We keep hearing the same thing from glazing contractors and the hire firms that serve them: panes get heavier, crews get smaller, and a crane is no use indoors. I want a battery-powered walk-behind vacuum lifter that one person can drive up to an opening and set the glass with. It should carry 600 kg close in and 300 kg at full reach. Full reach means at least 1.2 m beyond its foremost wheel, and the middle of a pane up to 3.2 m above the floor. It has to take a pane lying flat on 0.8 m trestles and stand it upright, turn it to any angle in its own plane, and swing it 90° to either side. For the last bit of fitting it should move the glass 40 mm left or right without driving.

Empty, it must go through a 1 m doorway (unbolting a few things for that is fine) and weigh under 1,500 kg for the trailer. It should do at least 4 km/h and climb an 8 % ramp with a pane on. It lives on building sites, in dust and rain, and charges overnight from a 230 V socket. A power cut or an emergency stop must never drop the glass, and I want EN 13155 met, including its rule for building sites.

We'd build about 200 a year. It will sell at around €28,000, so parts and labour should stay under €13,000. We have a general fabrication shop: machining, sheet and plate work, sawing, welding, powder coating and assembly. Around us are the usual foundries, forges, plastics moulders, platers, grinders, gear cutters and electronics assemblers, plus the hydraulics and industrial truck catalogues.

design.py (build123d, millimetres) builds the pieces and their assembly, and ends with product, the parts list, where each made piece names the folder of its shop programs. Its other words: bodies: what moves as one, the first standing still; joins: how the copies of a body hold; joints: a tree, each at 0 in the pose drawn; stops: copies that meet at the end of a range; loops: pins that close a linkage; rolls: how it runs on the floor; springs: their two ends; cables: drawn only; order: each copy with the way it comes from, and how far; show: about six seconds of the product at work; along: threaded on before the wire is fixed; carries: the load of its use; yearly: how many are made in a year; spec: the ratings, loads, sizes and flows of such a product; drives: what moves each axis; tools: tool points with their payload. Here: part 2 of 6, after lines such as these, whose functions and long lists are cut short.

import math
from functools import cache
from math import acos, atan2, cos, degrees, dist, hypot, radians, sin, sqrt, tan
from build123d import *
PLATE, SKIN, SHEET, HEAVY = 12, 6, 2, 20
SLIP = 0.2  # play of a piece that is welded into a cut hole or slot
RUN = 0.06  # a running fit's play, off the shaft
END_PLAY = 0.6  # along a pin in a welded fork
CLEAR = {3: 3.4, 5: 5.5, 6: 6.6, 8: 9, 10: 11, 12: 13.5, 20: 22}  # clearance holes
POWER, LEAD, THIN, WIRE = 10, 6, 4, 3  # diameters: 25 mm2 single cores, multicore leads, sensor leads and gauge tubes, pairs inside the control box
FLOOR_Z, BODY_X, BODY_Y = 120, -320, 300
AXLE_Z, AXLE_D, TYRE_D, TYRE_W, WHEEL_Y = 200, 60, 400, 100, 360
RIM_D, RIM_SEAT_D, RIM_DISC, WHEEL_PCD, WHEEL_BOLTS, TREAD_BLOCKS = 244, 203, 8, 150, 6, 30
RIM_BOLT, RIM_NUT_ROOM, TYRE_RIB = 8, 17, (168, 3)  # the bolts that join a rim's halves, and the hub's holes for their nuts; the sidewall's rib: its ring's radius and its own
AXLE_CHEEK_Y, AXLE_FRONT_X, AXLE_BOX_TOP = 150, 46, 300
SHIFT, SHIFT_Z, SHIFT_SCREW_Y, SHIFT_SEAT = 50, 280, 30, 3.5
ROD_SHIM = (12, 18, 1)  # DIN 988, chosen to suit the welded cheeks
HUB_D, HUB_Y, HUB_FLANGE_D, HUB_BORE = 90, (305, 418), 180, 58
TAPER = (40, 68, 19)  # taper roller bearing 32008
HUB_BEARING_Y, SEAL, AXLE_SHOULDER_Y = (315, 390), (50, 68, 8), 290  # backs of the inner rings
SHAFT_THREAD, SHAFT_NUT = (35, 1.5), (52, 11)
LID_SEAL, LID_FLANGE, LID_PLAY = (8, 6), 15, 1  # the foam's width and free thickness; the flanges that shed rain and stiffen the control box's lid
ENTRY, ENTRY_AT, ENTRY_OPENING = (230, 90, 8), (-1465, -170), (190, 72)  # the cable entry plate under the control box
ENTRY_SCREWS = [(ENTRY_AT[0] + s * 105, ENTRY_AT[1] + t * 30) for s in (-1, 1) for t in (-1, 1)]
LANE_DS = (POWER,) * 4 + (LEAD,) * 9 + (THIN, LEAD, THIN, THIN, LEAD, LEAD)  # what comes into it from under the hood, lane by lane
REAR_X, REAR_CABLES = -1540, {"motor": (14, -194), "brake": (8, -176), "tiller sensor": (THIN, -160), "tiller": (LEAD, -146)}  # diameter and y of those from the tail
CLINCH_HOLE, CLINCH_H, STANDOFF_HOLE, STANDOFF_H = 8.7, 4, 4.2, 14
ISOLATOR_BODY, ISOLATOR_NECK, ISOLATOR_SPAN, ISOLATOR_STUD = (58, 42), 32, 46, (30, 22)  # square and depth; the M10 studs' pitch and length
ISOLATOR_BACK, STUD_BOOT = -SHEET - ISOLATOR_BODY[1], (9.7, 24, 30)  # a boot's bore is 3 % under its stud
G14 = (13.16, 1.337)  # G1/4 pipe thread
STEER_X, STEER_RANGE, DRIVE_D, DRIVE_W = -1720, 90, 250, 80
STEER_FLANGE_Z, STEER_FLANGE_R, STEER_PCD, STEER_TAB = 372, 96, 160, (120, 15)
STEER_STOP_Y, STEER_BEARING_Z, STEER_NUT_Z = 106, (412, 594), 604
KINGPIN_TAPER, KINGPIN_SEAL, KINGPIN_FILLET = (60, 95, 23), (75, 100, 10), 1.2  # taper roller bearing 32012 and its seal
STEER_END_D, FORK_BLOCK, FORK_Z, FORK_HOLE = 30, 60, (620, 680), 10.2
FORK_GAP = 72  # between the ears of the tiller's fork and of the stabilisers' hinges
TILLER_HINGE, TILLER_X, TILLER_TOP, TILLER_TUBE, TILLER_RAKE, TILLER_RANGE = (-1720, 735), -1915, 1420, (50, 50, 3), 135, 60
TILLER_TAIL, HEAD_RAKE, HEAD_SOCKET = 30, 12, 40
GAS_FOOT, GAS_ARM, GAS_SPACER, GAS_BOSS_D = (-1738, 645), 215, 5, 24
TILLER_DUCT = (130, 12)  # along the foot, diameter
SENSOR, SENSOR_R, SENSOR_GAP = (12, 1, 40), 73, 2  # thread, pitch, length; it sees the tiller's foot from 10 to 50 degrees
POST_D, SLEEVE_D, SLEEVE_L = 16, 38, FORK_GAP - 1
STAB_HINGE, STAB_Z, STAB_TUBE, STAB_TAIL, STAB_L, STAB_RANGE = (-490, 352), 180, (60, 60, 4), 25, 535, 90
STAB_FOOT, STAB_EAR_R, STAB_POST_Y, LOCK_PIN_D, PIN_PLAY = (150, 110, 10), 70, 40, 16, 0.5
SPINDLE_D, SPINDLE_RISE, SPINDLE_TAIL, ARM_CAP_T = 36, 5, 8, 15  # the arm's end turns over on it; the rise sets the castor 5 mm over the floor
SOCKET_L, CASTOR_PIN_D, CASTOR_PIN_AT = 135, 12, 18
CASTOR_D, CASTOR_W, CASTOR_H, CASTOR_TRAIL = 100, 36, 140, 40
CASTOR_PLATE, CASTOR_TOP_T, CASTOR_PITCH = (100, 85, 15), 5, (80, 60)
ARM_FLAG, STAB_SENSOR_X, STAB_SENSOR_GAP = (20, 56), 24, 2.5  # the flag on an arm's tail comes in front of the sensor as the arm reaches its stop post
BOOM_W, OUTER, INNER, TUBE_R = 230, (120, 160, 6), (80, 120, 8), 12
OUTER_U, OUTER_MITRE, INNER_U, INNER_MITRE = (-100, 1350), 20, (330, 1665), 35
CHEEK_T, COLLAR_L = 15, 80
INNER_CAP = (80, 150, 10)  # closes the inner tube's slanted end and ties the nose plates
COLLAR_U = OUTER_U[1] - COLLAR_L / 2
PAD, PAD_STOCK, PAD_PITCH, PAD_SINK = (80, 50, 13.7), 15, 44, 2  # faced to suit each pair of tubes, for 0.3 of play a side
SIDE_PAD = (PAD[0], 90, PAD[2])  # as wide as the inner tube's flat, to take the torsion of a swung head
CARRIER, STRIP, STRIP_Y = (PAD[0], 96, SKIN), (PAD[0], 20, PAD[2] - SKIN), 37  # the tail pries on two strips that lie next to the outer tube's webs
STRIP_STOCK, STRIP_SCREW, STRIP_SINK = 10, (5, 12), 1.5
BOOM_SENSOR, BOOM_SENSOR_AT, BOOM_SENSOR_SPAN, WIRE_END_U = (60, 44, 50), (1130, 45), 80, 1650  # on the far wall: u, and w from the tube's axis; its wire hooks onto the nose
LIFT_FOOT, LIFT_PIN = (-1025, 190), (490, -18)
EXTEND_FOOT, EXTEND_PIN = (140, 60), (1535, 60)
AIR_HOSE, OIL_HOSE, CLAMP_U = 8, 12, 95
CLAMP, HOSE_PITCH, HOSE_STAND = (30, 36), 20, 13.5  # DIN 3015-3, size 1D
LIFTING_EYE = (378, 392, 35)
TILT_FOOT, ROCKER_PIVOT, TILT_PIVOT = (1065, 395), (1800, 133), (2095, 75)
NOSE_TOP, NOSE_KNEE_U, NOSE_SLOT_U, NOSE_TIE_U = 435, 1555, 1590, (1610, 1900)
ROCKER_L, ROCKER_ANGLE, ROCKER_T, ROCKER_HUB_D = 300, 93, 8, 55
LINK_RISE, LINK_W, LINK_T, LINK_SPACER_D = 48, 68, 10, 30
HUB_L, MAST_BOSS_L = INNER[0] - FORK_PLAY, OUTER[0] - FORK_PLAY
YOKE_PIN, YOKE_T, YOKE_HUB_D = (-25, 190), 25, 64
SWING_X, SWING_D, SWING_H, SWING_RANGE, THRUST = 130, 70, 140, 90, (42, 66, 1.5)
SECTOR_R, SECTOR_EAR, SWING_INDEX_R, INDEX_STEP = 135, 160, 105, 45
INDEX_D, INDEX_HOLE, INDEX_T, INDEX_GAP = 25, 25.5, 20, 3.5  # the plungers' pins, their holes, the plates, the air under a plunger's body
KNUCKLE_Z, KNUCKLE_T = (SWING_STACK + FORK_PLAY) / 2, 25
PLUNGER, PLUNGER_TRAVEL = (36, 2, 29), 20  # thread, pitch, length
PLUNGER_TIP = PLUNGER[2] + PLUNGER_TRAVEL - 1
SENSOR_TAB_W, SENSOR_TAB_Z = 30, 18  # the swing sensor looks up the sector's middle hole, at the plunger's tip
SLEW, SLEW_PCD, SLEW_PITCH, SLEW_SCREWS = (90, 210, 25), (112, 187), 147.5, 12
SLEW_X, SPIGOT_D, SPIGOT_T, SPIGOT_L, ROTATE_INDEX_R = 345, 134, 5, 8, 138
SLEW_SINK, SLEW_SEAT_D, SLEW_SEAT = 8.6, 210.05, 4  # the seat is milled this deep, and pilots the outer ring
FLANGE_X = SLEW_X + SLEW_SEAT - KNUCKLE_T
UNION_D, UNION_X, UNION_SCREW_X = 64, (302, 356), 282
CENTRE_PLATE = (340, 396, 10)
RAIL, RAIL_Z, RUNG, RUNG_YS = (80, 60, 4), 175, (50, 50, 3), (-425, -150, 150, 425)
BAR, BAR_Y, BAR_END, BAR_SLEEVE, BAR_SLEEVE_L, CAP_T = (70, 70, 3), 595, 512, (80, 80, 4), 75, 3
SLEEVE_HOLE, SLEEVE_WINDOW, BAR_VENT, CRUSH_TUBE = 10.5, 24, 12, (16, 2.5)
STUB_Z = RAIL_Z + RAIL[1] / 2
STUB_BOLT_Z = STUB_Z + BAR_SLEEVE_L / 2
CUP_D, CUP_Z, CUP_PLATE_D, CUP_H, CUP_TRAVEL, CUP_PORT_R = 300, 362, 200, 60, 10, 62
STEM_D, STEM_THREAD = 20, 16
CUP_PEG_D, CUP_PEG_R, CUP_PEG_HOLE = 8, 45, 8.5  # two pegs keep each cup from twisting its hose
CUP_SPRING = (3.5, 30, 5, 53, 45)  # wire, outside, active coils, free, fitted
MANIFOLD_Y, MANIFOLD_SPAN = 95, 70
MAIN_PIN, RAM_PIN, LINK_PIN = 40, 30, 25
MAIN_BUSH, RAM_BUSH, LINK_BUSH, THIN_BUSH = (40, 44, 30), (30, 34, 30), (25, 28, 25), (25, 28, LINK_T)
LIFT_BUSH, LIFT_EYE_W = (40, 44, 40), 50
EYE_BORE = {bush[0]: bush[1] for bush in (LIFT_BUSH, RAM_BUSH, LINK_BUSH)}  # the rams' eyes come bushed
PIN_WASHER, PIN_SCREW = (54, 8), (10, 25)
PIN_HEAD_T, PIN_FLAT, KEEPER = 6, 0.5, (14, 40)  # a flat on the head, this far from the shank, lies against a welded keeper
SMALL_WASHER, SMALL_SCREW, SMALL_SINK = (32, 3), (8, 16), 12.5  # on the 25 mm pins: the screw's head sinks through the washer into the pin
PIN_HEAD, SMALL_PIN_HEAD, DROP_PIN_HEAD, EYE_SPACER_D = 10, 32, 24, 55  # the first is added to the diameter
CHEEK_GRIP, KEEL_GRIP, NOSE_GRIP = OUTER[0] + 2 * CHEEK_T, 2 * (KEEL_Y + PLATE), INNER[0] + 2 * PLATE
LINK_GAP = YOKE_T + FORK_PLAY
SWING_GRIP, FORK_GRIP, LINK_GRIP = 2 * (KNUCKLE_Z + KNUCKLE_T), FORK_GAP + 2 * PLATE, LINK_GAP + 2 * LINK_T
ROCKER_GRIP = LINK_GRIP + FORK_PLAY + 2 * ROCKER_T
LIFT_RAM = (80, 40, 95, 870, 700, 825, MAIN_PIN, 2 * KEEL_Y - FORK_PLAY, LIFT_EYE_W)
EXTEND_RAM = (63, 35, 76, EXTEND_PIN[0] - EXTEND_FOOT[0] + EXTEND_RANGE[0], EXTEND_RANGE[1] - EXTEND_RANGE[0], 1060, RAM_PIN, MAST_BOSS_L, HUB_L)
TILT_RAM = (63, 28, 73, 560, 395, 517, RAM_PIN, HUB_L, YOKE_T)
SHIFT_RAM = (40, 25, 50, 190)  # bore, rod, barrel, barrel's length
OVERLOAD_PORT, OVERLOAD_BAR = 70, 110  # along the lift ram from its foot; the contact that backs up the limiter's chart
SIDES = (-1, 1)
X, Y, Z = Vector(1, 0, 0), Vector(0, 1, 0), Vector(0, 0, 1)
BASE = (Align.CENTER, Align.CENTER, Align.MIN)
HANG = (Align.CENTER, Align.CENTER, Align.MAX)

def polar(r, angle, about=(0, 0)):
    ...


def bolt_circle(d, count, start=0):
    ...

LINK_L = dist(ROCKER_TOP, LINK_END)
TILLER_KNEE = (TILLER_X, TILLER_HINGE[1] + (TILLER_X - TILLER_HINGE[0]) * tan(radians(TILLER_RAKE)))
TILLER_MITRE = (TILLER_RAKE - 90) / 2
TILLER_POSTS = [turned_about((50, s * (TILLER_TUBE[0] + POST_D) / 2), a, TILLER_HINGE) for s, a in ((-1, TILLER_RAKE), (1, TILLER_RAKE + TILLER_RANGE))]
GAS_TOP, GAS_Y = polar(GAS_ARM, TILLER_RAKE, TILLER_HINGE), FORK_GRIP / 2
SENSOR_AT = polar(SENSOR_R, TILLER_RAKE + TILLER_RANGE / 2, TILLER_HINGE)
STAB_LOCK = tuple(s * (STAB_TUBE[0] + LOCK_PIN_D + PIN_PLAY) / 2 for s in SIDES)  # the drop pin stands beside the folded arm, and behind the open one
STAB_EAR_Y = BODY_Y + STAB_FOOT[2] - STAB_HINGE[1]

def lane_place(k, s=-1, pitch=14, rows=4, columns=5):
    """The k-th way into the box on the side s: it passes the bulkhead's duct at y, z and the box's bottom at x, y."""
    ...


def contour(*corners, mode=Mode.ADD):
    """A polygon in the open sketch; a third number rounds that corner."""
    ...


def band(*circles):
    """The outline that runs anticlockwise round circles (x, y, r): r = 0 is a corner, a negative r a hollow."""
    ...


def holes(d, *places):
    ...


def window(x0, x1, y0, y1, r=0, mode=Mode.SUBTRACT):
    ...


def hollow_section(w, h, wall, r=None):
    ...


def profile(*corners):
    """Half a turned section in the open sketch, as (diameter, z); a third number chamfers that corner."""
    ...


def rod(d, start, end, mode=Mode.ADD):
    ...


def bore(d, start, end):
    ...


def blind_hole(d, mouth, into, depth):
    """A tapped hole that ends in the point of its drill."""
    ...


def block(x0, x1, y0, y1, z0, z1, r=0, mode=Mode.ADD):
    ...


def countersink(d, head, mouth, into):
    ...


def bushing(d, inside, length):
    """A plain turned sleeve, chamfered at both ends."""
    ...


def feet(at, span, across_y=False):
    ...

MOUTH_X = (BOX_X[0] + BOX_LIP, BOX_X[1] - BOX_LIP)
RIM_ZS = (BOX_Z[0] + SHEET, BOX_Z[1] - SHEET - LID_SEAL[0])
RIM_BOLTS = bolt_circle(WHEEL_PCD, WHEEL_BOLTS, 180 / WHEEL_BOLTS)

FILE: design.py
# Steering and tiller
def make_steering_shaft():
    """Thickest at the lower bearing, where a skidding wheel bends it with 2,200 N m, or 105 MPa."""
    low, thread, top = STEER_BEARING_Z[0] - STEER_FLANGE_Z, STEER_NUT_Z - STEER_FLANGE_Z, FORK_Z[1] - STEER_FLANGE_Z - 2
    shoulder, cross, upper_seat = FORK_Z[0] - STEER_FLANGE_Z, sum(FORK_Z) / 2 - STEER_FLANGE_Z, STEER_BEARING_Z[1] - TAPER[2] - STEER_FLANGE_Z - 10
    with BuildPart() as shaft:
        with BuildSketch(Plane.XZ):
            profile((0, 0), (KINGPIN_SEAL[0], 0, 3), (KINGPIN_SEAL[0], low, 1), (KINGPIN_TAPER[0], low), (KINGPIN_TAPER[0], low + KINGPIN_TAPER[2] + 2), (TAPER[0], upper_seat), (TAPER[0], thread - 4, 0.5),
                    (SHAFT_THREAD[0] - 2.5, thread - 4), (SHAFT_THREAD[0] - 2.5, thread), (SHAFT_THREAD[0], thread), (SHAFT_THREAD[0], shoulder, 1), (STEER_END_D - RUN, shoulder), (STEER_END_D - RUN, top, 1), (0, top))
        revolve(axis=Axis.Z)
        fillet(shaft.edges().filter_by_position(Axis.Z, low - 0.1, low + 0.1).filter_by(GeomType.CIRCLE).sort_by(SortBy.RADIUS)[0], KINGPIN_FILLET)
        bore(FORK_HOLE, (-STEER_END_D, 0, cross), (STEER_END_D, 0, cross))
    return shaft.part


def make_seal_sleeve():
    """Between the upper bearing and its nut; the upper seal runs on it."""
    return bushing(SEAL[0], TAPER[0] + RUN, STEER_NUT_Z - STEER_BEARING_Z[1])


STEER_SCREWS = bolt_circle(STEER_PCD, 4, 45)


def make_steering_flange():
    with BuildPart() as flange:
        with BuildSketch():
            Circle(STEER_FLANGE_R)
            window(-STEER_TAB[0], 0, -STEER_TAB[1], STEER_TAB[1], 3, Mode.ADD)
            holes(KINGPIN_SEAL[0] + SLIP, (0, 0))
            holes(CLEAR[10], *STEER_SCREWS)
        extrude(amount=HEAVY)
        for x, y in STEER_SCREWS:
            countersink(CLEAR[10], 22.4, (x, y, HEAVY), -Z)
    return flange.part


def make_fork_block():
    with BuildPart() as boss:
        Box(FORK_BLOCK, FORK_GAP, FORK_BLOCK)
        Hole(STEER_END_D / 2)
        bore(FORK_HOLE, (-FORK_BLOCK, 0, 0), (FORK_BLOCK, 0, 0))
    return boss.part


@cache
def make_fork_ear():
    front = STEER_X + FORK_BLOCK / 2 - 8
    with BuildPart() as ear:
        with BuildSketch():
            band((front - 5, FORK_Z[0] + 13, 5), (*TILLER_HINGE, 36), (*TILLER_POSTS[0], 16), (*SENSOR_AT, 16), (*TILLER_POSTS[1], 16), (*GAS_FOOT, 15))
            holes(LINK_PIN, TILLER_HINGE)
            holes(6, GAS_FOOT)
            holes(SENSOR[0], SENSOR_AT)
        extrude(amount=PLATE)
    return ear.part


@cache
def make_stop_post():
    with BuildPart() as post:
        Cylinder(POST_D / 2, FORK_GAP, align=BASE)
    return post.part


@cache
def make_pivot_sleeve():
    return bushing(SLEEVE_D, LINK_BUSH[1], SLEEVE_L)


def mitre(x, angle, toward):
    """Cuts off what lies beyond x, on the side toward, along a plane turned by angle about y."""
    split(bisect_by=Plane(origin=(x, 0, 0), z_dir=(toward * cos(radians(angle)), 0, toward * sin(radians(angle)))), keep=Keep.BOTTOM)


def make_tiller_foot():
    length = dist(TILLER_HINGE, TILLER_KNEE)
    with BuildPart() as foot:
        with BuildSketch(Plane.YZ.offset(-TILLER_TAIL)):
            hollow_section(*TILLER_TUBE)
        extrude(amount=length + 2 * TILLER_TAIL)
        mitre(length, -TILLER_MITRE, 1)
        bore(SLEEVE_D + SLIP, (0, -FORK_GAP, 0), (0, FORK_GAP, 0))
        bore(TILLER_DUCT[1], (TILLER_DUCT[0], 0, -FORK_GAP), (TILLER_DUCT[0], 0, 0))
    return foot.part


def make_tiller_stem():
    length = TILLER_TOP - TILLER_KNEE[1]
    with BuildPart() as stem:
        with BuildSketch(Plane.YZ.offset(-TILLER_TAIL)):
            hollow_section(*TILLER_TUBE)
        extrude(amount=length + TILLER_TAIL)
        mitre(0, TILLER_MITRE, -1)
        bore(CLEAR[8], (length - HEAD_SOCKET / 2, -FORK_GAP, 0), (length - HEAD_SOCKET / 2, FORK_GAP, 0))
    return stem.part


GAS_BOSS_L = GAS_Y - TILLER_TUBE[1] / 2


@cache
def make_spring_boss():
    with BuildPart() as boss:
        Cylinder(GAS_BOSS_D / 2, GAS_BOSS_L, align=BASE)
        Hole(3)
    return boss.part


# Stabilisers: drawn about the hinge, folded toward -x
@cache
def make_stabiliser_foot():
    with BuildPart() as foot:
        with BuildSketch():
            RectangleRounded(*STAB_FOOT[:2], 6)
            holes(SENSOR[0], (STAB_SENSOR_X, 0))
        extrude(amount=STAB_FOOT[2])
    return foot.part


@cache
def make_stabiliser_ear():
    with BuildPart() as ear:
        with BuildSketch():
            band((-STAB_EAR_R, STAB_EAR_Y, 0), (STAB_EAR_R, STAB_EAR_Y, 0), (0, 0, STAB_EAR_R))
            holes(LINK_PIN, (0, 0))
            holes(LOCK_PIN_D + PIN_PLAY, STAB_LOCK)
        extrude(amount=PLATE)
    return ear.part


@cache
def make_stabiliser_arm():
    high = STAB_TUBE[1]
    with BuildPart() as arm:
        with BuildSketch(Plane.YZ.offset(STAB_TAIL)):
            hollow_section(*STAB_TUBE)
        extrude(amount=-(STAB_TAIL + STAB_L))
        bore(SLEEVE_D + SLIP, (0, 0, -high), (0, 0, high))
    return arm.part


@cache
def make_arm_flag():
    with BuildPart() as flag:
        with BuildSketch():
            RectangleRounded(*ARM_FLAG, 3)
        extrude(amount=PLATE)
    return flag.part


@cache
def make_arm_cap():
    """Like the socket and the spindle, it is drawn with x up and z toward the arm's tip."""
    with BuildPart() as cap:
        with BuildSketch():
            RectangleRounded(*STAB_TUBE[:2], 2 * STAB_TUBE[2])
            holes(SPINDLE_D + SLIP, (SPINDLE_RISE, 0))
        extrude(amount=ARM_CAP_T)
    return cap.part


def castor_pin_hole(z):
    bore(CASTOR_PIN_D + PIN_PLAY, (-STAB_TUBE[0], 0, z), (STAB_TUBE[0], 0, z))


@cache
def make_castor_spindle():
    tail, end = -ARM_CAP_T - SPINDLE_TAIL, SOCKET_L + END_PLAY
    with BuildPart() as spindle:
        with BuildSketch(Plane.XZ):
            profile((0, tail), (SPINDLE_D - RUN, tail, 1), (SPINDLE_D - RUN, end, 1), (0, end))
        revolve(axis=Axis.Z)
        blind_hole(PIN_SCREW[0], (0, 0, end), -Z, PIN_SCREW[1] + 2)
        castor_pin_hole(END_PLAY / 2 + CASTOR_PIN_AT)
    return spindle.part


@cache
def make_castor_socket():
    with BuildPart() as socket:
        Box(*STAB_TUBE[:2], SOCKET_L, align=BASE)
        bore(SPINDLE_D, (SPINDLE_RISE, 0, 0), (SPINDLE_RISE, 0, SOCKET_L))
        castor_pin_hole(CASTOR_PIN_AT)
    return socket.part


CASTOR_SCREWS = [(s * CASTOR_PITCH[0] / 2, t * CASTOR_PITCH[1] / 2) for s in SIDES for t in SIDES]


@cache
def make_castor_plate():
    with BuildPart() as plate:
        with BuildSketch():
            RectangleRounded(*CASTOR_PLATE[:2], 8)
            holes(8, *CASTOR_SCREWS)
        extrude(amount=CASTOR_PLATE[2])
    return plate.part


def loose_pin(d, head, length):
    with BuildPart() as pin:
        with BuildSketch(Plane.XZ):
            profile((0, -12), (head, -12, 1), (head, 0), (d, 0), (d, length, 2), (0, length))
        revolve(axis=Axis.Z)
    return pin.part


@cache
def make_drop_pin():
    return loose_pin(LOCK_PIN_D, DROP_PIN_HEAD, FORK_GRIP + 6)


@cache
def make_castor_pin():
    return loose_pin(CASTOR_PIN_D, DROP_PIN_HEAD, STAB_TUBE[1] + 14)


# Boom
PAD_FACES = (0, 90, 180, 270)  # turns about the boom's axis; 0 is the top


def half_depth(section, turn):
    return section[0 if turn % 180 else 1] / 2


def pad_holes(d, section, u, faces):
    for turn in faces:
        out = Vector(0, -sin(radians(turn)), cos(radians(turn)))
        for s in SIDES:
            mouth = Vector(u + s * PAD_PITCH / 2, 0, 0) + out * half_depth(section, turn)
            bore(d, mouth, mouth - out * section[2])


def make_outer_boom():
    with BuildPart() as tube:
        with BuildSketch(Plane.YZ.offset(OUTER_U[1])):
            hollow_section(*OUTER, TUBE_R)
        extrude(amount=OUTER_U[0] - OUTER_U[1] - OUTER[1])
        mitre(OUTER_U[0], -OUTER_MITRE, -1)
        pad_holes(CLEAR[8], OUTER, COLLAR_U, PAD_FACES)
        for u, w in feet(BOOM_SENSOR_AT, BOOM_SENSOR_SPAN):
            bore(6, (u, OUTER[0] / 2, w), (u, OUTER[0] / 2 - OUTER[2], w))
    return tube.part


def make_boom_cap():
    with BuildPart() as cap:
        with BuildSketch():
            RectangleRounded(OUTER[0] - OUTER[2], (OUTER[1] - OUTER[2]) / cos(radians(OUTER_MITRE)), TUBE_R - OUTER[2] / 2)
        extrude(amount=CAP_T)
    return cap.part


@cache
def make_boom_cheek():
    top = BOOM_W + OUTER[1] / 2 - 22
    with BuildPart() as cheek:
        with BuildSketch():
            band((-28, -52, 68), (*EXTEND_FOOT, 48), (150, top - 15, 15), (-70, top - 60, 60), (-125, 150, 65), (-70, 5, 75))
            holes(MAIN_PIN, (0, 0))
            holes(RAM_PIN, EXTEND_FOOT)
            holes(6, (CLAMP_U, BOOM_W))
        extrude(amount=CHEEK_T)
    return cheek.part


@cache
def make_lift_lug():
    top = BOOM_W - 40
    with BuildPart() as lug:
        with BuildSketch():
            band((*LIFT_PIN, 46), (LIFT_PIN[0] + 145, top - 6, 6), (LIFT_PIN[0] - 90, top - 6, 6))
            holes(MAIN_PIN, LIFT_PIN)
        extrude(amount=CHEEK_T)
    return lug.part


def make_lifting_eye():
    top, (u, w, d) = BOOM_W + OUTER[1] / 2, LIFTING_EYE
    with BuildPart() as eye:
        with BuildSketch():
            band((u - 85, top, 0), (u + 215, top, 0), (u + 160, top + 22, 25), (u + 85, w + 8, -35), (u, w, 40))
            holes(d, (u, w))
        extrude(amount=CHEEK_T)
    return eye.part


PEGS = feet((0, 0), PAD_PITCH)


@cache
def make_collar_bar():
    with BuildPart() as bar:
        with BuildSketch():
            RectangleRounded(COLLAR_L, CHEEK_GRIP, 4)
            holes(8, *PEGS)
        extrude(amount=CHEEK_T)
    return bar.part


@cache
def make_collar_side():
    with BuildPart() as bar:
        with BuildSketch():
            Rectangle(COLLAR_L, OUTER[1])
            holes(8, *PEGS)
            holes(6, (0, 0))
        extrude(amount=CHEEK_T)
    return bar.part


def slide_pad(size, screw, sink):
    """The heads of its ISO 10642 screws lie this far under the sliding face."""
    with BuildPart() as pad:
        Box(*size, align=BASE)
        with Locations(*[(x, y, size[2]) for x, y in PEGS]):
            CounterSinkHole(CLEAR[screw] / 2, 2.24 * screw / 2 + sink, counter_sink_angle=90)
    return pad.part


@cache
def make_wear_pad():
    return slide_pad(PAD, 8, PAD_SINK)


@cache
def make_side_pad():
    return slide_pad(SIDE_PAD, 8, PAD_SINK)


@cache
def make_wear_strip():
    return slide_pad(STRIP, STRIP_SCREW[0], STRIP_SINK)


@cache
def make_pad_carrier():
    with BuildPart() as carrier:
        with BuildSketch():
            RectangleRounded(*CARRIER[:2], 2)
            holes(STRIP_SCREW[0], *[(x, s * STRIP_Y) for x, _ in PEGS for s in SIDES])
        extrude(amount=CARRIER[2])
    return carrier.part


SPACER_L = (MAST_BOSS_L - LIFT_EYE_W - END_PLAY) / 2


@cache
def make_eye_spacer():
    return bushing(EYE_SPACER_D, MAIN_PIN + 0.3, SPACER_L)


TAIL_PAD_U = INNER_U[0] + PAD[0] / 2


def make_inner_boom():
    with BuildPart() as tube:
        with BuildSketch(Plane.YZ.offset(INNER_U[0])):
            hollow_section(*INNER, TUBE_R)
        extrude(amount=INNER_U[1] - INNER_U[0] + INNER[1])
        mitre(INNER_U[1], INNER_MITRE, 1)
        pad_holes(8, INNER, TAIL_PAD_U, PAD_FACES[1::2])
    return tube.part


def make_inner_cap():
    with BuildPart() as cap:
        with BuildSketch():
            Rectangle(*INNER_CAP[:2])
        extrude(amount=INNER_CAP[2])
    return cap.part


@cache
def make_nose_plate():
    tail_r, tongue_u, tongue_w = NOSE_TOP - TILT_FOOT[1], EXTEND_PIN[0] + 2, BOOM_W + INNER[1] / 2 - 20
    slot_r = (TILT_FOOT[1] - tail_r - tongue_w) / 2
    with BuildPart() as plate:
        with BuildSketch():
            band((*TILT_PIVOT, 57), (NOSE_KNEE_U - 12, NOSE_TOP - 40, 40), (*TILT_FOOT, tail_r), (NOSE_SLOT_U - slot_r + 20, tongue_w + slot_r, -slot_r), (tongue_u + 8, tongue_w - 8, 8),
                 (tongue_u - 15, EXTEND_PIN[1] + 65, -15), (*EXTEND_PIN, 45))
            holes(MAIN_PIN, TILT_PIVOT)
            holes(RAM_PIN, TILT_FOOT, ROCKER_PIVOT, EXTEND_PIN)
        extrude(amount=PLATE)
    return plate.part


def make_nose_tie():
    with BuildPart() as tie:
        with BuildSketch():
            window(*NOSE_TIE_U, -INNER[0] / 2, INNER[0] / 2, mode=Mode.ADD)
        extrude(amount=PLATE)
    return tie.part


# Tilt linkage
@cache
def make_rocker_plate():
    with BuildPart() as plate:
        with BuildSketch():
            band((0, 0, 39), (ROCKER_L, 0, 28))
            holes(ROCKER_HUB_D + SLIP, (0, 0))
            holes(LINK_PIN, (ROCKER_L, 0))
        extrude(amount=ROCKER_T)
    return plate.part


def make_rocker_hub():
    return bushing(ROCKER_HUB_D, RAM_BUSH[1], HUB_L)


@cache
def make_link_plate():
    with BuildPart() as plate:
        with BuildSketch():
            SlotArc(Edge.make_three_point_arc((0, 0), (LINK_L / 2, LINK_RISE), (LINK_L, 0)), LINK_W)
            holes(THIN_BUSH[1], (0, 0))
            holes(LINK_PIN, (LINK_L, 0))
        extrude(amount=LINK_T)
    return plate.part


def make_link_spacer():
    with BuildPart() as spacer:
        Cylinder(LINK_SPACER_D / 2, LINK_GAP, align=BASE)
    return spacer.part


# Yoke and knuckle
def make_yoke_web():
    front, high = SWING_X - SWING_D / 2, SWING_H / 2 - 8
    with BuildPart() as web:
        with BuildSketch():
            band((0, 0, 50), (front, -high, 0), (front, high, 0), (85, high + 30, -30), (*YOKE_PIN, 31))
            holes(YOKE_HUB_D + SLIP, (0, 0))
            holes(LINK_BUSH[1], YOKE_PIN)
        extrude(amount=YOKE_T)
    return web.part


def make_yoke_hub():
    return bushing(YOKE_HUB_D, MAIN_BUSH[1], HUB_L)


def make_swing_boss():
    return bushing(SWING_D, MAIN_BUSH[1], SWING_H)


SECTOR_Z = KNUCKLE_Z + KNUCKLE_T - PLUNGER[2] - INDEX_GAP - INDEX_T


def make_swing_sector():
    back = -PLATE / 2 - 18
    with BuildPart() as sector:
        with BuildSketch():
            Circle(SECTOR_R)
            window(-SECTOR_EAR, back, -SECTOR_EAR, SECTOR_EAR)
            window(back, -PLATE / 2, -SECTOR_EAR, SECTOR_EAR, 3, Mode.ADD)
            holes(SWING_D + SLIP, (0, 0))
            window(back, 0, -(SWING_D + SLIP) / 2, (SWING_D + SLIP) / 2)
            holes(INDEX_HOLE, *[polar(SWING_INDEX_R, a) for a in range(-SWING_RANGE, SWING_RANGE + 1, INDEX_STEP)])
        extrude(amount=INDEX_T)
    return sector.part

def make_sensor_tab():
    half = SENSOR_TAB_W / 2
    with BuildPart() as tab:
        with BuildSketch():
            band((0, -half, 0), (SWING_INDEX_R, 0, half), (0, half, 0))
            holes(SWING_D + SLIP, (0, 0))
            holes(SENSOR[0], (SWING_INDEX_R, 0))
        extrude(amount=SKIN)
    return tab.part


def knuckle_outline():
    reach = FLANGE_X - SWING_X
    band((0, 0, 50), (reach, -75, 0), (reach, 75, 0))
    holes(MAIN_PIN, (0, 0))


def make_knuckle_top():
    with BuildPart() as plate:
        with BuildSketch():
            knuckle_outline()
            holes(PLUNGER[0], (SWING_INDEX_R, 0))
        extrude(amount=KNUCKLE_T)
    return plate.part


def make_knuckle_bottom():
    with BuildPart() as plate:
        with BuildSketch():
            knuckle_outline()
        extrude(amount=KNUCKLE_T)
    return plate.part


def make_knuckle_rib():
    with BuildPart() as rib:
        with BuildSketch():
            window(SWING_X + SECTOR_R + 5, FLANGE_X - 30, -KNUCKLE_Z, KNUCKLE_Z, mode=Mode.ADD)
            holes(6, (UNION_SCREW_X, 0))
        extrude(amount=PLATE)
    return rib.part


OUTER_SCREWS, INNER_SCREWS = bolt_circle(SLEW_PCD[1], SLEW_SCREWS), bolt_circle(SLEW_PCD[0], SLEW_SCREWS)
TOOLING_HOLES = feet((0, 0), SLEW[1] + 24, True)  # hold the flange while its seat is milled


def make_slew_flange():
    with BuildPart() as flange:
        with BuildSketch():
            band((0, 0, SLEW[1] / 2 + 20), (-ROTATE_INDEX_R, 0, PLUNGER[0]))
            holes(SLEW_PITCH + 12.5, (0, 0))
            holes(8, *OUTER_SCREWS)
            holes(PLUNGER[0], (-ROTATE_INDEX_R, 0))
            holes(CLEAR[6], *TOOLING_HOLES)
        extrude(amount=KNUCKLE_T)
        bore(SLEW_SEAT_D, Z * (KNUCKLE_T - SLEW_SEAT), Z * KNUCKLE_T)
    return flange.part


def make_slew_spigot():
    pilot, top = SLEW[0] - RUN, SPIGOT_T + SPIGOT_L
    with BuildPart() as spigot:
        with BuildSketch(Plane.XZ):
            profile((SHAFT_THREAD[0] + SLIP, -SPIGOT_L, 1), (pilot, -SPIGOT_L, 1), (pilot, 0), (SPIGOT_D, 0), (SPIGOT_D, SPIGOT_T), (pilot, SPIGOT_T), (pilot, top, 1), (SHAFT_THREAD[0] + SLIP, top, 1))
        revolve(axis=Axis.Z)
        with Locations(*INNER_SCREWS):
            Hole(CLEAR[8] / 2)
    return spigot.part


# Cup frame
MANIFOLD_SCREWS = [p for s in SIDES for p in feet((s * MANIFOLD_Y, 0), MANIFOLD_SPAN, True)]


def make_centre_plate():
    with BuildPart() as plate:
        with BuildSketch():
            RectangleRounded(*CENTRE_PLATE[:2], 10)
            holes(SLEW[0] + SLIP, (0, 0))
            holes(CLEAR[8], *INNER_SCREWS)
            holes(6, *MANIFOLD_SCREWS)
        extrude(amount=CENTRE_PLATE[2])
    return plate.part


def make_index_ring():
    with BuildPart() as ring:
        with BuildSketch():
            Circle(ROTATE_INDEX_R + INDEX_D)
            holes(2 * (ROTATE_INDEX_R - INDEX_D), (0, 0))
            holes(INDEX_HOLE, *bolt_circle(2 * ROTATE_INDEX_R, 360 // INDEX_STEP))
        extrude(amount=INDEX_T)
    return ring.part


@cache
def make_frame_rail():
    with BuildPart() as rail:
        with BuildSketch():
            hollow_section(*RAIL)
        extrude(amount=BAR_Y - BAR_SLEEVE[1] / 2, both=True)
    return rail.part


@cache
def make_frame_rung():
    with BuildPart() as rung:
        with BuildSketch():
            hollow_section(*RUNG)
        extrude(amount=RAIL_Z - RAIL[1] / 2, both=True)
    return rung.part


def through_bar(d, *heights):
    for z in heights:
        bore(d, (-BAR[0], 0, z), (BAR[0], 0, z))


def cup_holes(*places):
    through_bar(SLEEVE_D + SLIP, *places)
    for z in [z + s * CUP_PEG_R for z in places for s in SIDES]:
        bore(CUP_PEG_HOLE, (0, 0, z), (BAR[0], 0, z))


@cache
def make_bar_sleeve():
    with BuildPart() as sleeve:
        with BuildSketch():
            hollow_section(*BAR_SLEEVE)
        extrude(amount=BAR_SLEEVE_L / 2, both=True)
        through_bar(SLEEVE_HOLE, 0)
        bore(SLEEVE_WINDOW, (0, 0, 0), (BAR[0], 0, 0))  # the bolt's head bears on the bar
    return sleeve.part


@cache
def make_crossbar():
    with BuildPart() as bar:
        with BuildSketch():
            hollow_section(*BAR)
        extrude(amount=BAR_END, both=True)
        through_bar(CRUSH_TUBE[0] + SLIP, -RAIL_Z, RAIL_Z)
        cup_holes(-CUP_Z, CUP_Z)
        bore(BAR_VENT, (0, -BAR[1], 0), (0, BAR[1], 0))
    return bar.part


@cache
def make_middle_bar():
    with BuildPart() as bar:
        with BuildSketch(Plane.XY.offset(STUB_Z + 1)):
            hollow_section(*BAR)
        extrude(amount=BAR_END - STUB_Z - 1)
        through_bar(CRUSH_TUBE[0] + SLIP, STUB_BOLT_Z)
        cup_holes(CUP_Z)
    return bar.part


@cache
def make_crush_tube():
    d, wall = CRUSH_TUBE
    with BuildPart() as tube:
        Cylinder(d / 2, BAR[0], align=BASE)
        Hole(d / 2 - wall)
    return tube.part


@cache
def make_bar_cap():
    with BuildPart() as cap:
        with BuildSketch():
            RectangleRounded(BAR[0] - BAR[2], BAR[1] - BAR[2], 4.5)
        extrude(amount=CAP_T)
    return cap.part


SPRING_SEAT = BAR[0] + CUP_TRAVEL - CUP_SPRING[4]


@cache
def make_cup_guide():
    with BuildPart() as guide:
        with BuildSketch(Plane.XZ):
            profile((STEM_D + 0.1, 0, 0.5), (SLEEVE_D, 0, 1), (SLEEVE_D, BAR[0], 1), (CUP_SPRING[1] + 2, BAR[0], 0.5), (CUP_SPRING[1] + 2, SPRING_SEAT), (STEM_D + 0.1, SPRING_SEAT))
        revolve(axis=Axis.Z)
    return guide.part


@cache
def make_cup_spring():
    wire, outside, _, _, fitted = CUP_SPRING
    with BuildPart() as spring:
        Cylinder(outside / 2, fitted, align=BASE)
        Hole(outside / 2 - wire)
    return spring.part


# Pins: the head's bearing face lies at z = 0, the shank rises from it
def washer_pin(d, grip):
    with BuildPart() as pin:
        with BuildSketch(Plane.XZ):
            profile((0, -PIN_HEAD_T), (d + PIN_HEAD, -PIN_HEAD_T, 1), (d + PIN_HEAD, 0), (d - RUN, 0), (d - RUN, grip, 1), (0, grip))
        revolve(axis=Axis.Z)
        block(d / 2 + PIN_FLAT, d, -d, d, -PIN_HEAD_T, 0, mode=Mode.SUBTRACT)
        blind_hole(PIN_SCREW[0], (0, 0, grip), -Z, PIN_SCREW[1] + 2)
    return pin.part


@cache
def make_pin_keeper():
    with BuildPart() as keeper:
        with BuildSketch():
            RectangleRounded(*KEEPER, 2)
        extrude(amount=PIN_HEAD_T)
    return keeper.part


def small_pin(grip):
    with BuildPart() as pin:
        with BuildSketch(Plane.XZ):
            profile((0, -3), (SMALL_PIN_HEAD, -3, 0.5), (SMALL_PIN_HEAD, 0), (LINK_PIN - RUN, 0), (LINK_PIN - RUN, grip, 1), (SMALL_SINK, grip), (0, grip - SMALL_SINK / 2))
        revolve(axis=Axis.Z)
        blind_hole(SMALL_SCREW[0], (0, 0, grip), -Z, SMALL_SCREW[1] + 4)
    return pin.part


@cache
def make_boom_pin():
    return washer_pin(MAIN_PIN, CHEEK_GRIP)


def make_keel_pin():
    return washer_pin(MAIN_PIN, KEEL_GRIP)


def make_cheek_pin():
    return washer_pin(RAM_PIN, CHEEK_GRIP)


@cache
def make_nose_pin():
    return washer_pin(RAM_PIN, NOSE_GRIP)


def make_tilt_pin():
    return washer_pin(MAIN_PIN, NOSE_GRIP)


def make_swing_pin():
    return washer_pin(MAIN_PIN, SWING_GRIP)


def make_rocker_pin():
    return small_pin(ROCKER_GRIP)


def make_link_pin():
    return small_pin(LINK_GRIP)


@cache
def make_hinge_pin():
    return small_pin(FORK_GRIP)


def end_washer(d, t, screw, hole):
    """Countersunk for an ISO 10642 screw."""
    with BuildPart() as washer:
        with BuildSketch(Plane.XZ):
            profile((hole, 0), (d, 0), (d, t, min(1.5, t / 3)), (hole, t, (2.24 * screw - hole) / 2))
        revolve(axis=Axis.Z)
    return washer.part


@cache
def make_pin_washer():
    return end_washer(*PIN_WASHER, PIN_SCREW[0], CLEAR[10])


@cache
def make_small_washer():
    return end_washer(*SMALL_WASHER, SMALL_SCREW[0], SMALL_SINK)


# Standard parts
CAP_HEAD = {3: 5.5, 6: 10, 8: 13, 10: 16, 12: 18}
HEX_AF, HEX_HEAD = {8: 13, 10: 16, 12: 18, 16: 24, 20: 30}, {8: 5.3, 10: 6.4, 12: 7.5, 20: 12.5}
NUT_H = {8: (6.8, 9.2), 10: (8.4, 11.4), 12: (10.8, 14.4), 16: (14.8, 19.6)}  # hexagon, over the nylon ring
BUTTON_HEAD = {5: (9.5, 2.75), 6: (10.5, 3.3), 8: (14, 4.4), 10: (17.5, 5.5)}


def hexagon(af, z0, z1, mode=Mode.ADD):
    add(Solid.extrude(Face(Wire.make_polygon([(*polar(af / sqrt(3), 60 * k), z0) for k in range(6)])), (0, 0, z1 - z0)), mode=mode)


@cache
def make_cap_screw(d, length):
    with BuildPart() as screw:
        with BuildSketch(Plane.XZ):
            profile((0, -length), (d, -length, 0.07 * d), (d, 0), (CAP_HEAD[d], 0), (CAP_HEAD[d], d, 0.1 * d), (0, d))
        revolve(axis=Axis.Z)
        hexagon(0.8 * d, 0.45 * d, d, Mode.SUBTRACT)
    return screw.part


@cache
def make_hex_bolt(d, length):
    with BuildPart() as bolt:
        Cylinder(d / 2, length, align=HANG)
        hexagon(HEX_AF[d], 0, HEX_HEAD[d])
    return bolt.part


@cache
def make_countersunk_screw(d, length):
    with BuildPart() as screw:
        with BuildSketch(Plane.XZ):
            profile((0, -length), (d, -length, 0.1 * d), (d, -0.62 * d), (2.24 * d, 0), (0, 0))
        revolve(axis=Axis.Z)
        hexagon(0.6 * d, -0.44 * d, 0, Mode.SUBTRACT)
    return screw.part


@cache
def make_button_screw(d, length):
    head, high = BUTTON_HEAD[d]
    with BuildPart() as screw:
        with BuildSketch(Plane.XZ):
            with BuildLine():
                ThreePointArc((head / 2, 0.15 * high), (0.37 * head, 0.68 * high), (0.2 * head, high))
                Polyline((0.2 * head, high), (0, high), (0, -length), (d / 2, -length), (d / 2, 0), (head / 2, 0), (head / 2, 0.15 * high))
            make_face()
        revolve(axis=Axis.Z)
        hexagon(0.6 * d, 0.35 * high, high, Mode.SUBTRACT)
    return screw.part


@cache
def make_stud(d, length):
    with BuildPart() as stud:
        Cylinder(d / 2, length, align=HANG)
    return stud.part


@cache
def make_set_screw(d, length):
    with BuildPart() as screw:
        Cylinder(d / 2, length, align=HANG)
        hexagon(d / 2, -d / 2, 0, Mode.SUBTRACT)
    return screw.part


@cache
def make_shoulder_screw():
    with BuildPart() as screw:
        with BuildSketch(Plane.XZ):
            profile((0, -11), (6, -11, 0.5), (6, 0), (7.97, 0), (7.97, 16), (13, 16), (13, 21.5, 0.6), (0, 21.5))
        revolve(axis=Axis.Z)
        hexagon(4, 18, 21.5, Mode.SUBTRACT)
    return screw.part


@cache
def make_lock_nut(d):
    with BuildPart() as nut:
        hexagon(HEX_AF[d], 0, NUT_H[d][0])
        Cylinder(0.46 * HEX_AF[d], NUT_H[d][1], align=BASE)
        Hole(d / 2)
    return nut.part


@cache
def make_ring(inside, outside, length):
    """Washers, bushes, seals, standoffs and panel nuts."""
    with BuildPart() as ring:
        Cylinder(outside / 2, length, align=BASE)
        Hole(inside / 2)
    return ring.part


@cache
def make_clinch_nut():
    with BuildPart() as nut:
        with BuildSketch(Plane.XZ):
            profile((6, -0.9), (CLINCH_HOLE, -0.9), (CLINCH_HOLE, 0), (11, 0), (11, CLINCH_H), (6, CLINCH_H))
        revolve(axis=Axis.Z)
    return nut.part


@cache
def make_shaft_nut():
    with BuildPart() as nut:
        with BuildSketch():
            Circle(SHAFT_NUT[0] / 2)
            holes(SHAFT_THREAD[0], (0, 0))
            with PolarLocations(SHAFT_NUT[0] / 2, 4):
                Rectangle(4, 5, mode=Mode.SUBTRACT)
        extrude(amount=SHAFT_NUT[1])
    return nut.part


RACES = {TAPER: (58, 65, 14.5), KINGPIN_TAPER: (84, 91, 17.5)}  # the outer ring's track: small and large diameter, width


@cache
def make_taper_cup(size):
    small, large, width = RACES[size]
    with BuildPart() as cup:
        with BuildSketch(Plane.XZ):
            profile((small, 0), (size[1], 0, 1), (size[1], width), (large, width))
        revolve(axis=Axis.Z)
    return cup.part


@cache
def make_taper_cone(size):
    (inside, _, high), (small, large, width) = size, RACES[size]
    with BuildPart() as cone:
        with BuildSketch(Plane.XZ):  # rollers and cage as one band
            profile((inside, 0), (inside + 7, 0), (inside + 7, width / 10), (small + 0.6, width / 10), (large - 0.1, width), (large - 9, width + 1.5), (large - 10, high), (inside, high, inside / 40))
        revolve(axis=Axis.Z)
    return cone.part


def make_slew_outer_ring():
    p, h, c = SLEW_PITCH + 0.5, 7, SLEW[2] / 2
    with BuildPart() as ring:
        with BuildSketch(Plane.XZ):
            profile((p, 0), (SLEW[1], 0, 1), (SLEW[1], SLEW[2], 1), (p, SLEW[2]), (p, c + h), (p + 2 * h, c), (p, c - h))
        revolve(axis=Axis.Z)
        with Locations(*[(x, y, SLEW[2]) for x, y in OUTER_SCREWS]):
            CounterBoreHole(CLEAR[8] / 2, 7, SLEW_SINK)
    return ring.part


def make_slew_inner_ring():
    p, h, c = SLEW_PITCH, 7, SLEW[2] / 2
    with BuildPart() as ring:
        with BuildSketch(Plane.XZ):
            profile((SLEW[0], 0, 1), (p - 0.5, 0), (p - 0.5, c - h), (p + 0.35, c - h), (p + 0.35 + 2 * h, c), (p + 0.35, c + h), (p - 0.5, c + h), (p - 0.5, SLEW[2]), (SLEW[0], SLEW[2], 1))
        revolve(axis=Axis.Z)
        with Locations(*INNER_SCREWS):
            Hole(4)
    return ring.part


PLUNGER_HEX, PLUNGER_STEM, PLUNGER_COLLAR = (41, 30), 16, (29, 2, 6)  # the collar's diameter, and where it begins and ends


@cache
def make_plunger_body():
    d, low, high = PLUNGER_COLLAR
    with BuildPart() as body:
        Cylinder(PLUNGER[0] / 2, PLUNGER[2], align=HANG)
        hexagon(PLUNGER_HEX[0], 0, PLUNGER_HEX[1])
        Hole((PLUNGER_STEM + RUN) / 2)
        bore(INDEX_D + RUN, -Z * PLUNGER[2], Z * low)
        bore(d + SLIP, Z * low, Z * (high + PLUNGER_TRAVEL))
    return body.part


@cache
def make_plunger_pin():
    tip, knob, (d, low, high) = -PLUNGER_TIP, PLUNGER_HEX[1] + 0.3, PLUNGER_COLLAR
    with BuildPart() as pin:
        with BuildSketch(Plane.XZ):
            profile((0, tip), (INDEX_D, tip, 1), (INDEX_D, low), (d, low), (d, high), (PLUNGER_STEM, high), (PLUNGER_STEM, knob), (28, knob), (28, knob + 12), (46, knob + 21), (46, knob + 34, 5), (0, knob + 34))
        revolve(axis=Axis.Z)
    return pin.part


@cache
def make_plug(d, grip):
    """Its bead snaps behind a plate of that thickness."""
    back, tip = -grip - SLIP, -grip - 4
    with BuildPart() as plug:
        with BuildSketch(Plane.XZ):
            profile((0, 0), (d - 3, 0), (d - 3, tip), (d - 1, tip), (d + 1, back - 0.5), (d - SLIP, back), (d - SLIP, 0), (d + 5, 0), (d + 5, 1.5, 1), (0, 1.5))
        revolve(axis=Axis.Z)
    return plug.part


@cache
def make_sensor():
    """Its sensing face lies at z = 0."""
    with BuildPart() as sensor:
        Cylinder(SENSOR[0] / 2, SENSOR[2], align=BASE)
    return sensor.part


def make_boom_sensor():
    """The draw wire leaves it toward +x, at half its height."""
    long, wide, high = BOOM_SENSOR
    with BuildPart() as sensor:
        foot(BOOM_SENSOR_SPAN, wide)
        block(-long / 2, long / 2, -wide / 2, wide / 2, FOOT_T, high)
    return sensor.part


@cache
def make_buffer():
    with BuildPart() as buffer:
        Cylinder(15, STAB_HINGE[1] - STAB_TUBE[0] / 2 - BODY_Y, align=BASE)
        Cylinder(4, 10, align=HANG)
    return buffer.part


@cache
def make_twin_clamp(d):
    with BuildPart() as clamp:
        block(-CLAMP[0] / 2, CLAMP[0] / 2, -CLAMP[1] / 2, CLAMP[1] / 2, 0, 2 * HOSE_STAND, 1)
        Hole(CLEAR[6] / 2)
        for s in SIDES:
            bore(d, (-CLAMP[0], s * HOSE_PITCH / 2, HOSE_STAND), (CLAMP[0], s * HOSE_PITCH / 2, HOSE_STAND))
    return clamp.part


GROMMET_LIP, GROMMET_WALL = 6, 3


@cache
def make_oblong_grommet(length, width, r, depth):
    with BuildPart() as grommet:
        with BuildSketch():
            RectangleRounded(length + 2 * GROMMET_LIP, width + 2 * GROMMET_LIP, r + GROMMET_LIP)
        extrude(amount=GROMMET_WALL)
        with BuildSketch():
            RectangleRounded(length, width, r)
        extrude(amount=-depth)
        with BuildSketch():
            RectangleRounded(length - 2 * GROMMET_WALL, width - 2 * GROMMET_WALL, r - GROMMET_WALL)
        extrude(amount=depth, both=True, mode=Mode.SUBTRACT)
    return grommet.part


@cache
def make_round_grommet(d):
    with BuildPart() as grommet:
        Cylinder(d / 2 + GROMMET_LIP, GROMMET_WALL, align=BASE)
        Cylinder(d / 2, PLATE, align=HANG)
        Hole(d / 2 - GROMMET_WALL)
    return grommet.part


def make_cable_entry():
    """Each membrane is drawn pierced by its cable."""
    with BuildPart() as entry:
        with BuildSketch():
            with Locations(ENTRY_AT):
                RectangleRounded(*ENTRY[:2], 8)
            holes(CLEAR[6], *ENTRY_SCREWS)
            for k, d in enumerate(LANE_DS):
                holes(d + SLIP, lane_place(k))
            for d, y in REAR_CABLES.values():
                holes(d + SLIP, (REAR_X, y))
        extrude(amount=ENTRY[2])
    return entry.part


def make_stud_boot():
    """The cable comes in at z = 0; the far end grips the stud."""
    grip, outside, length = STUD_BOOT
    with BuildPart() as boot:
        Cylinder(outside / 2, length, align=BASE)
        Hole(grip / 2)
        bore(POWER, (0, 0, 0), (0, 0, length - ISOLATOR_STUD[1]))
    return boot.part


def make_lid_seal():
    """Drawn at its free thickness."""
    wide, thick = LID_SEAL
    with BuildPart() as seal:
        with BuildSketch():
            window(MOUTH_X[0] - wide, MOUTH_X[1] + wide, RIM_ZS[0], RIM_ZS[1] + wide, 3, Mode.ADD)
            window(*MOUTH_X, RIM_ZS[0] + wide, RIM_ZS[1])
        extrude(amount=thick)
    return seal.part


@cache
def make_thin_nut():
    with BuildPart() as nut:
        hexagon(18, 0, 6)
        Hole(6)
    return nut.part


@cache
def make_gland():
    with BuildPart() as gland:
        Cylinder(6, 8, align=HANG)
        hexagon(15, 0, 3.5)
        with BuildSketch(Plane.XZ):
            profile((0, 0), (12, 0), (12, 5.5), (16.7, 5.5), (16.7, 22, 2.5), (0, 22))
        revolve(axis=Axis.Z)
        Hole(3.25)
    return gland.part


UNION_PORT_X, UNION_PORT_Y, UNION_PITCH, UNION_TIP = 314, -45, 18, 408


def make_union_housing():
    """On the rotation axis, which is x; its torque arm lies against the knuckle's rib."""
    with BuildPart() as housing:
        rod(UNION_D, X * UNION_X[0], X * UNION_X[1])
        block(UNION_SCREW_X - 12, UNION_X[0] + 2, PLATE / 2, PLATE / 2 + FOOT_T, -12, 12)
        for s in SIDES:
            rod(14, (UNION_PORT_X, 0, s * UNION_PITCH / 2), (UNION_PORT_X, UNION_PORT_Y, s * UNION_PITCH / 2))
        bore(CLEAR[6], (UNION_SCREW_X, 0, 0), (UNION_SCREW_X, PLATE, 0))
        bore(30.1, X * (UNION_X[0] + 6), X * UNION_X[1])
        bore(40, X * (UNION_X[0] + 6), X * (UNION_X[0] + 12.2))
    return housing.part


def make_union_rotor():
    shoulder = SLEW_X + SLEW[2] - SPIGOT_L
    with BuildPart() as rotor:
        rod(39.8, X * (UNION_X[0] + 6.1), X * (UNION_X[0] + 12.1))
        rod(30, X * (UNION_X[0] + 10), X * shoulder)
        rod(46, X * (UNION_X[1] + 0.3), X * shoulder)
        rod(SHAFT_THREAD[0], X * shoulder, X * (UNION_TIP - 12))
        for s in SIDES:
            rod(14, (shoulder, s * UNION_PITCH / 2, 0), (UNION_TIP, s * UNION_PITCH / 2, 0))
    return rotor.part


# Rams: x runs from the foot's pin toward the rod; both pins lie along y
RAM_NECK, RAM_CHAMBER, PISTON_L = 40, 58, 30
PORT_H = 12


def ram_ports(ram):
    return RAM_CHAMBER + 45, RAM_CHAMBER + PISTON_L + ram[4] - 5


def ram_barrel(ram, ports_turn):
    bore_d, rod_d, barrel_d, _, stroke, end, pin, width, _ = ram
    out = Vector(0, -sin(radians(ports_turn)), cos(radians(ports_turn)))
    with BuildPart() as barrel:
        with BuildSketch(Plane.XY):
            contour((RAM_NECK, 0), (RAM_NECK, barrel_d / 2, 5), (end - 14, barrel_d / 2), (end - 14, barrel_d / 2 - 4), (end, barrel_d / 2 - 4, 2), (end, 0))
        revolve(axis=Axis.X)
        rod(pin + 28, (0, -width / 2, 0), (0, width / 2, 0))
        block(0, RAM_NECK + 2, -22, 22, -pin / 2 - 6, pin / 2 + 6)
        rear, front = ram_ports(ram)
        rod(46, X * rear, X * rear + out * (barrel_d / 2 + PORT_H))  # load-holding valve
        rod(24, X * front, X * front + out * (barrel_d / 2 + PORT_H))
        rod(8, X * rear + out * (barrel_d / 2 + 6), X * front + out * (barrel_d / 2 + 6))  # the steel line from the valve to the rod side
        bore(EYE_BORE[pin], (0, -width, 0), (0, width, 0))
        bore(bore_d, X * RAM_CHAMBER, X * (RAM_CHAMBER + PISTON_L + stroke))
        bore(rod_d + 0.1, X * RAM_CHAMBER, X * end)
    return barrel.part


def ram_rod(ram):
    """Drawn closed."""
    bore_d, rod_d, _, closed, _, _, pin, _, width = ram
    pin = LINK_PIN if width == YOKE_T else pin
    neck = min(width, rod_d + 4) / 2
    with BuildPart() as part:
        rod(bore_d - 0.1, X * RAM_CHAMBER, X * (RAM_CHAMBER + PISTON_L))
        rod(rod_d, X * RAM_CHAMBER, X * (closed - RAM_NECK + 2))
        rod(pin + 28, (closed, -width / 2, 0), (closed, width / 2, 0))
        block(closed - RAM_NECK, closed, -neck, neck, -rod_d / 2 - 2, rod_d / 2 + 2)
        bore(EYE_BORE[pin], (closed, -width, 0), (closed, width, 0))
    return part.part


LIFT_FACE = LIFT_RAM[2] / 2 + PORT_H


def make_lift_barrel():
    top = ram_ports(LIFT_RAM)[1]
    with BuildPart() as barrel:
        add(ram_barrel(LIFT_RAM, 180))
        rod(24, (OVERLOAD_PORT, 0, -LIFT_RAM[0] / 2 - 2), (OVERLOAD_PORT, 0, -LIFT_FACE))  # the piston side's G1/4 port, for the overload switch
        bore(G14[0], (OVERLOAD_PORT, 0, -LIFT_FACE), (OVERLOAD_PORT, 0, 12 - LIFT_FACE))
        rod(10, (top, 0, -LIFT_FACE), (top, 0, -LIFT_FACE - 8))  # the lowering screw, over the hood: without power it bleeds the piston side to the hand valve
        rod(24, (top, 0, -LIFT_FACE - 8), (top, 0, -LIFT_FACE - 20))
    return barrel.part


def make_lift_rod():
    return ram_rod(LIFT_RAM)


def make_extension_barrel():
    return ram_barrel(EXTEND_RAM, -90)


def make_extension_rod():
    return ram_rod(EXTEND_RAM)


def make_tilt_barrel():
    return ram_barrel(TILT_RAM, 0)


def make_tilt_rod():
    return ram_rod(TILT_RAM)


def make_shift_barrel():
    bore_d, rod_d, barrel_d, length = SHIFT_RAM
    drop = SHIFT_Z - AXLE_Z
    with BuildPart() as barrel:
        rod(barrel_d, -Y * length / 2, Y * length / 2)
        block(-20, 20, -48, 48, 15 - drop, 0)  # the saddle
        for s in SIDES:
            rod(22, (0, s * 70, 0), (-barrel_d / 2 - PORT_H, s * 70, 0))
            bore(12, (0, s * SHIFT_SCREW_Y, -drop), (0, s * SHIFT_SCREW_Y, -barrel_d / 2))
        bore(AXLE_D - RUN, (0, -length, -drop), (0, length, -drop))
        bore(bore_d, -Y * (SHIFT + PISTON_L / 2), Y * (SHIFT + PISTON_L / 2))
        bore(rod_d + 0.1, -Y * length, Y * length)
    return barrel.part


ROD_END = AXLE_CHEEK_Y - ROD_SHIM[2]


def make_shift_rod():
    with BuildPart() as part:
        rod(SHIFT_RAM[1], -Y * ROD_END, Y * ROD_END)
        rod(SHIFT_RAM[0] - 0.1, -Y * PISTON_L / 2, Y * PISTON_L / 2)
        for s in SIDES:
            bore(12, Y * s * ROD_END, Y * s * (ROD_END - 25))
    return part.part


GAS_L, GAS_STROKE = dist(GAS_FOOT, GAS_TOP), 95


def gas_eye(x):
    rod(16, (x, -5, 0), (x, 5, 0))
    bore(8.1, (x, -5, 0), (x, 5, 0))


def make_gas_tube():
    with BuildPart() as tube:
        block(6, 22, -5, 5, -5, 5)
        gas_eye(0)
        rod(18, X * 20, X * 148)
        bore(15, X * 26, X * (38 + GAS_STROKE))
        bore(8.1, X * 26, X * 148)
    return tube.part


def make_gas_rod():
    """Drawn extended."""
    with BuildPart() as part:
        rod(14.9, X * (27 + GAS_STROKE), X * (37 + GAS_STROKE))
        rod(8, X * (27 + GAS_STROKE), X * (GAS_L - 6))
        gas_eye(GAS_L)
    return part.part


# Wheels
@cache
def make_tyre():
    half, r, bead = TYRE_W / 2, TYRE_D / 2, RIM_D / 2
    with BuildPart() as tyre:
        with BuildSketch(Plane.XZ):
            contour((RIM_SEAT_D / 2, 10 - half), (bead, 10 - half), (bead + 22, -half, 30), (r - 3, 2 - half, 16), (r, -15), (r - 7, -14), (r - 7, -11), (r, -10), (r, 10), (r - 7, 11), (r - 7, 14), (r, 15),
                    (r - 3, half - 2, 16), (bead + 22, half, 30), (bead, half - 10), (RIM_SEAT_D / 2, half - 10))
            with Locations(*[(TYRE_RIB[0], s * (half - TYRE_RIB[1])) for s in SIDES]):
                Circle(TYRE_RIB[1])
        revolve(axis=Axis.Z)
        for s in SIDES:  # the tread's cross grooves, staggered
            with Locations((0, 0, s * (half / 2 + 8))):
                with PolarLocations(r, TREAD_BLOCKS, start_angle=s * 90 / TREAD_BLOCKS):
                    Box(30, 9, half - 8, mode=Mode.SUBTRACT)
    return tyre.part


@cache
def make_rim():
    flange, wall = TYRE_W / 2 - 10, 4
    half = [(HUB_D + 0.2, RIM_DISC / 2), (RIM_SEAT_D - 2 * wall - 12, RIM_DISC / 2), (RIM_SEAT_D - 2 * wall, 14), (RIM_SEAT_D - 2 * wall, flange + wall, 3), (RIM_D - 8, flange + wall), (RIM_D - 6, flange + 8), (RIM_D, flange + 8, 1), (RIM_D, flange), (RIM_SEAT_D, flange)]
    with BuildPart() as rim:
        with BuildSketch(Plane.XZ):
            profile(*half, *[(c[0], -c[1], *c[2:]) for c in half[::-1]])
        revolve(axis=Axis.Z)
        with PolarLocations(WHEEL_PCD / 2, WHEEL_BOLTS):
            Hole(CLEAR[12] / 2)
        with Locations(*RIM_BOLTS):
            Hole(RIM_BOLT / 2)
    return rim.part


@cache
def make_rim_bolt():
    """With its nut, as it comes in the wheel."""
    face = RIM_DISC / 2
    with BuildPart() as bolt:
        rod(RIM_BOLT, Z * face, -Z * (face + NUT_H[RIM_BOLT][1]))
        hexagon(HEX_AF[RIM_BOLT], face, face + HEX_HEAD[RIM_BOLT])
        hexagon(HEX_AF[RIM_BOLT], -face - NUT_H[RIM_BOLT][0], -face)
    return bolt.part


DRIVE_MOTOR_Z, DRIVE_MOTOR_D, DRIVE_GEAR_Y, DRIVE_MOTOR_Y = 180, 150, (-85, -DRIVE_W / 2 - 5), (-140, -155)


def make_drive_unit():
    """About the steering axis, on the floor: gearbox, motor and brake, under a mounting flange."""
    axle = DRIVE_D / 2
    with BuildPart() as unit:
        with BuildSketch(Plane.XZ.offset(-DRIVE_GEAR_Y[1])):
            band((0, axle, 72), (0, DRIVE_MOTOR_Z + 45, 85))
        extrude(amount=DRIVE_GEAR_Y[1] - DRIVE_GEAR_Y[0])
        fillet(unit.faces().sort_by(Axis.Y)[0].edges(), 12)
        block(-55, 55, DRIVE_GEAR_Y[0] + 8, 45, DRIVE_D + 25, STEER_FLANGE_Z - 20, 10)
        rod(2 * STEER_FLANGE_R, Z * (STEER_FLANGE_Z - 30), Z * STEER_FLANGE_Z)
        rod(DRIVE_MOTOR_D, (0, DRIVE_GEAR_Y[0] + 15, DRIVE_MOTOR_Z), (0, DRIVE_MOTOR_Y[0], DRIVE_MOTOR_Z))
        rod(DRIVE_MOTOR_D - 35, (0, DRIVE_MOTOR_Y[0], DRIVE_MOTOR_Z), (0, DRIVE_MOTOR_Y[1], DRIVE_MOTOR_Z))  # brake
        block(-30, 30, DRIVE_MOTOR_Y[0] + 2, DRIVE_GEAR_Y[0] - 2, DRIVE_MOTOR_Z + 60, DRIVE_MOTOR_Z + 100, 4)  # terminal box
        with BuildSketch(Plane.XZ.offset(-DRIVE_GEAR_Y[1])):  # the output shaft
            with Locations((0, axle)):
                Circle(25)
        extrude(amount=-DRIVE_W - 6)
        rod(70, (0, DRIVE_W / 2 + 0.3, axle), (0, DRIVE_W / 2 + 8, axle))
        rod(70, (0, DRIVE_GEAR_Y[1], axle), (0, -DRIVE_W / 2 - 0.3, axle))
        for x, y in STEER_SCREWS:
            bore(10, (x, y, STEER_FLANGE_Z), (x, y, STEER_FLANGE_Z - 25))
    return unit.part


def make_drive_wheel():
    half = DRIVE_W / 2
    with BuildPart() as wheel:
        with BuildSketch(Plane.XZ):
            contour((25.05, -half), (DRIVE_D / 2, -half, 10), (DRIVE_D / 2, half, 10), (95, half), (90, half - 14), (45, half - 14), (40, half), (25.05, half))
        revolve(axis=Axis.Z)
        for s in SIDES:  # cross grooves for wet ramps, staggered, with a plain rib between them
            with Locations((0, 0, s * (half / 2 + 4))):
                with PolarLocations(DRIVE_D / 2, TREAD_BLOCKS, start_angle=s * 90 / TREAD_BLOCKS):
                    Box(12, 5, half, mode=Mode.SUBTRACT)
    return wheel.part


# Castor: z runs from the back of its top plate toward the wheel
CASTOR_AXLE, CASTOR_CROWN = (-CASTOR_TRAIL, CASTOR_H - CASTOR_D / 2), (76, 14, 26)  # the crown's diameter, and where it begins and ends


@cache
def make_castor_top():
    d, low, high = CASTOR_CROWN
    with BuildPart() as top:
        with BuildSketch():
            RectangleRounded(*CASTOR_PLATE[:2], 8)
            holes(CLEAR[8], *CASTOR_SCREWS)
        extrude(amount=CASTOR_TOP_T)
        with BuildSketch(Plane.XZ):  # ball race and kingpin
            profile((0, 0), (d - 6, 0), (d - 6, low - 0.1), (16, low - 0.1), (16, high + 0.1), (28, high + 0.1), (28, high + 6, 2), (0, high + 6))
        revolve(axis=Axis.Z)
    return top.part


@cache
def make_castor_fork():
    (d, low, high), (x, z), inner = CASTOR_CROWN, CASTOR_AXLE, CASTOR_W / 2 + 1
    with BuildPart() as fork:
        with BuildSketch(Plane.XZ):
            band((-30, high, 0), (30, high, 0), (x, z, 13))
        extrude(amount=inner + 4, both=True)
        block(-CASTOR_D, CASTOR_D, -inner, inner, high, CASTOR_H, mode=Mode.SUBTRACT)
        rod(d, Z * low, Z * high)
        bore(16.1, Z * low, Z * high)
        rod(12, (x, -inner - 6, z), (x, inner + 6, z))
    return fork.part
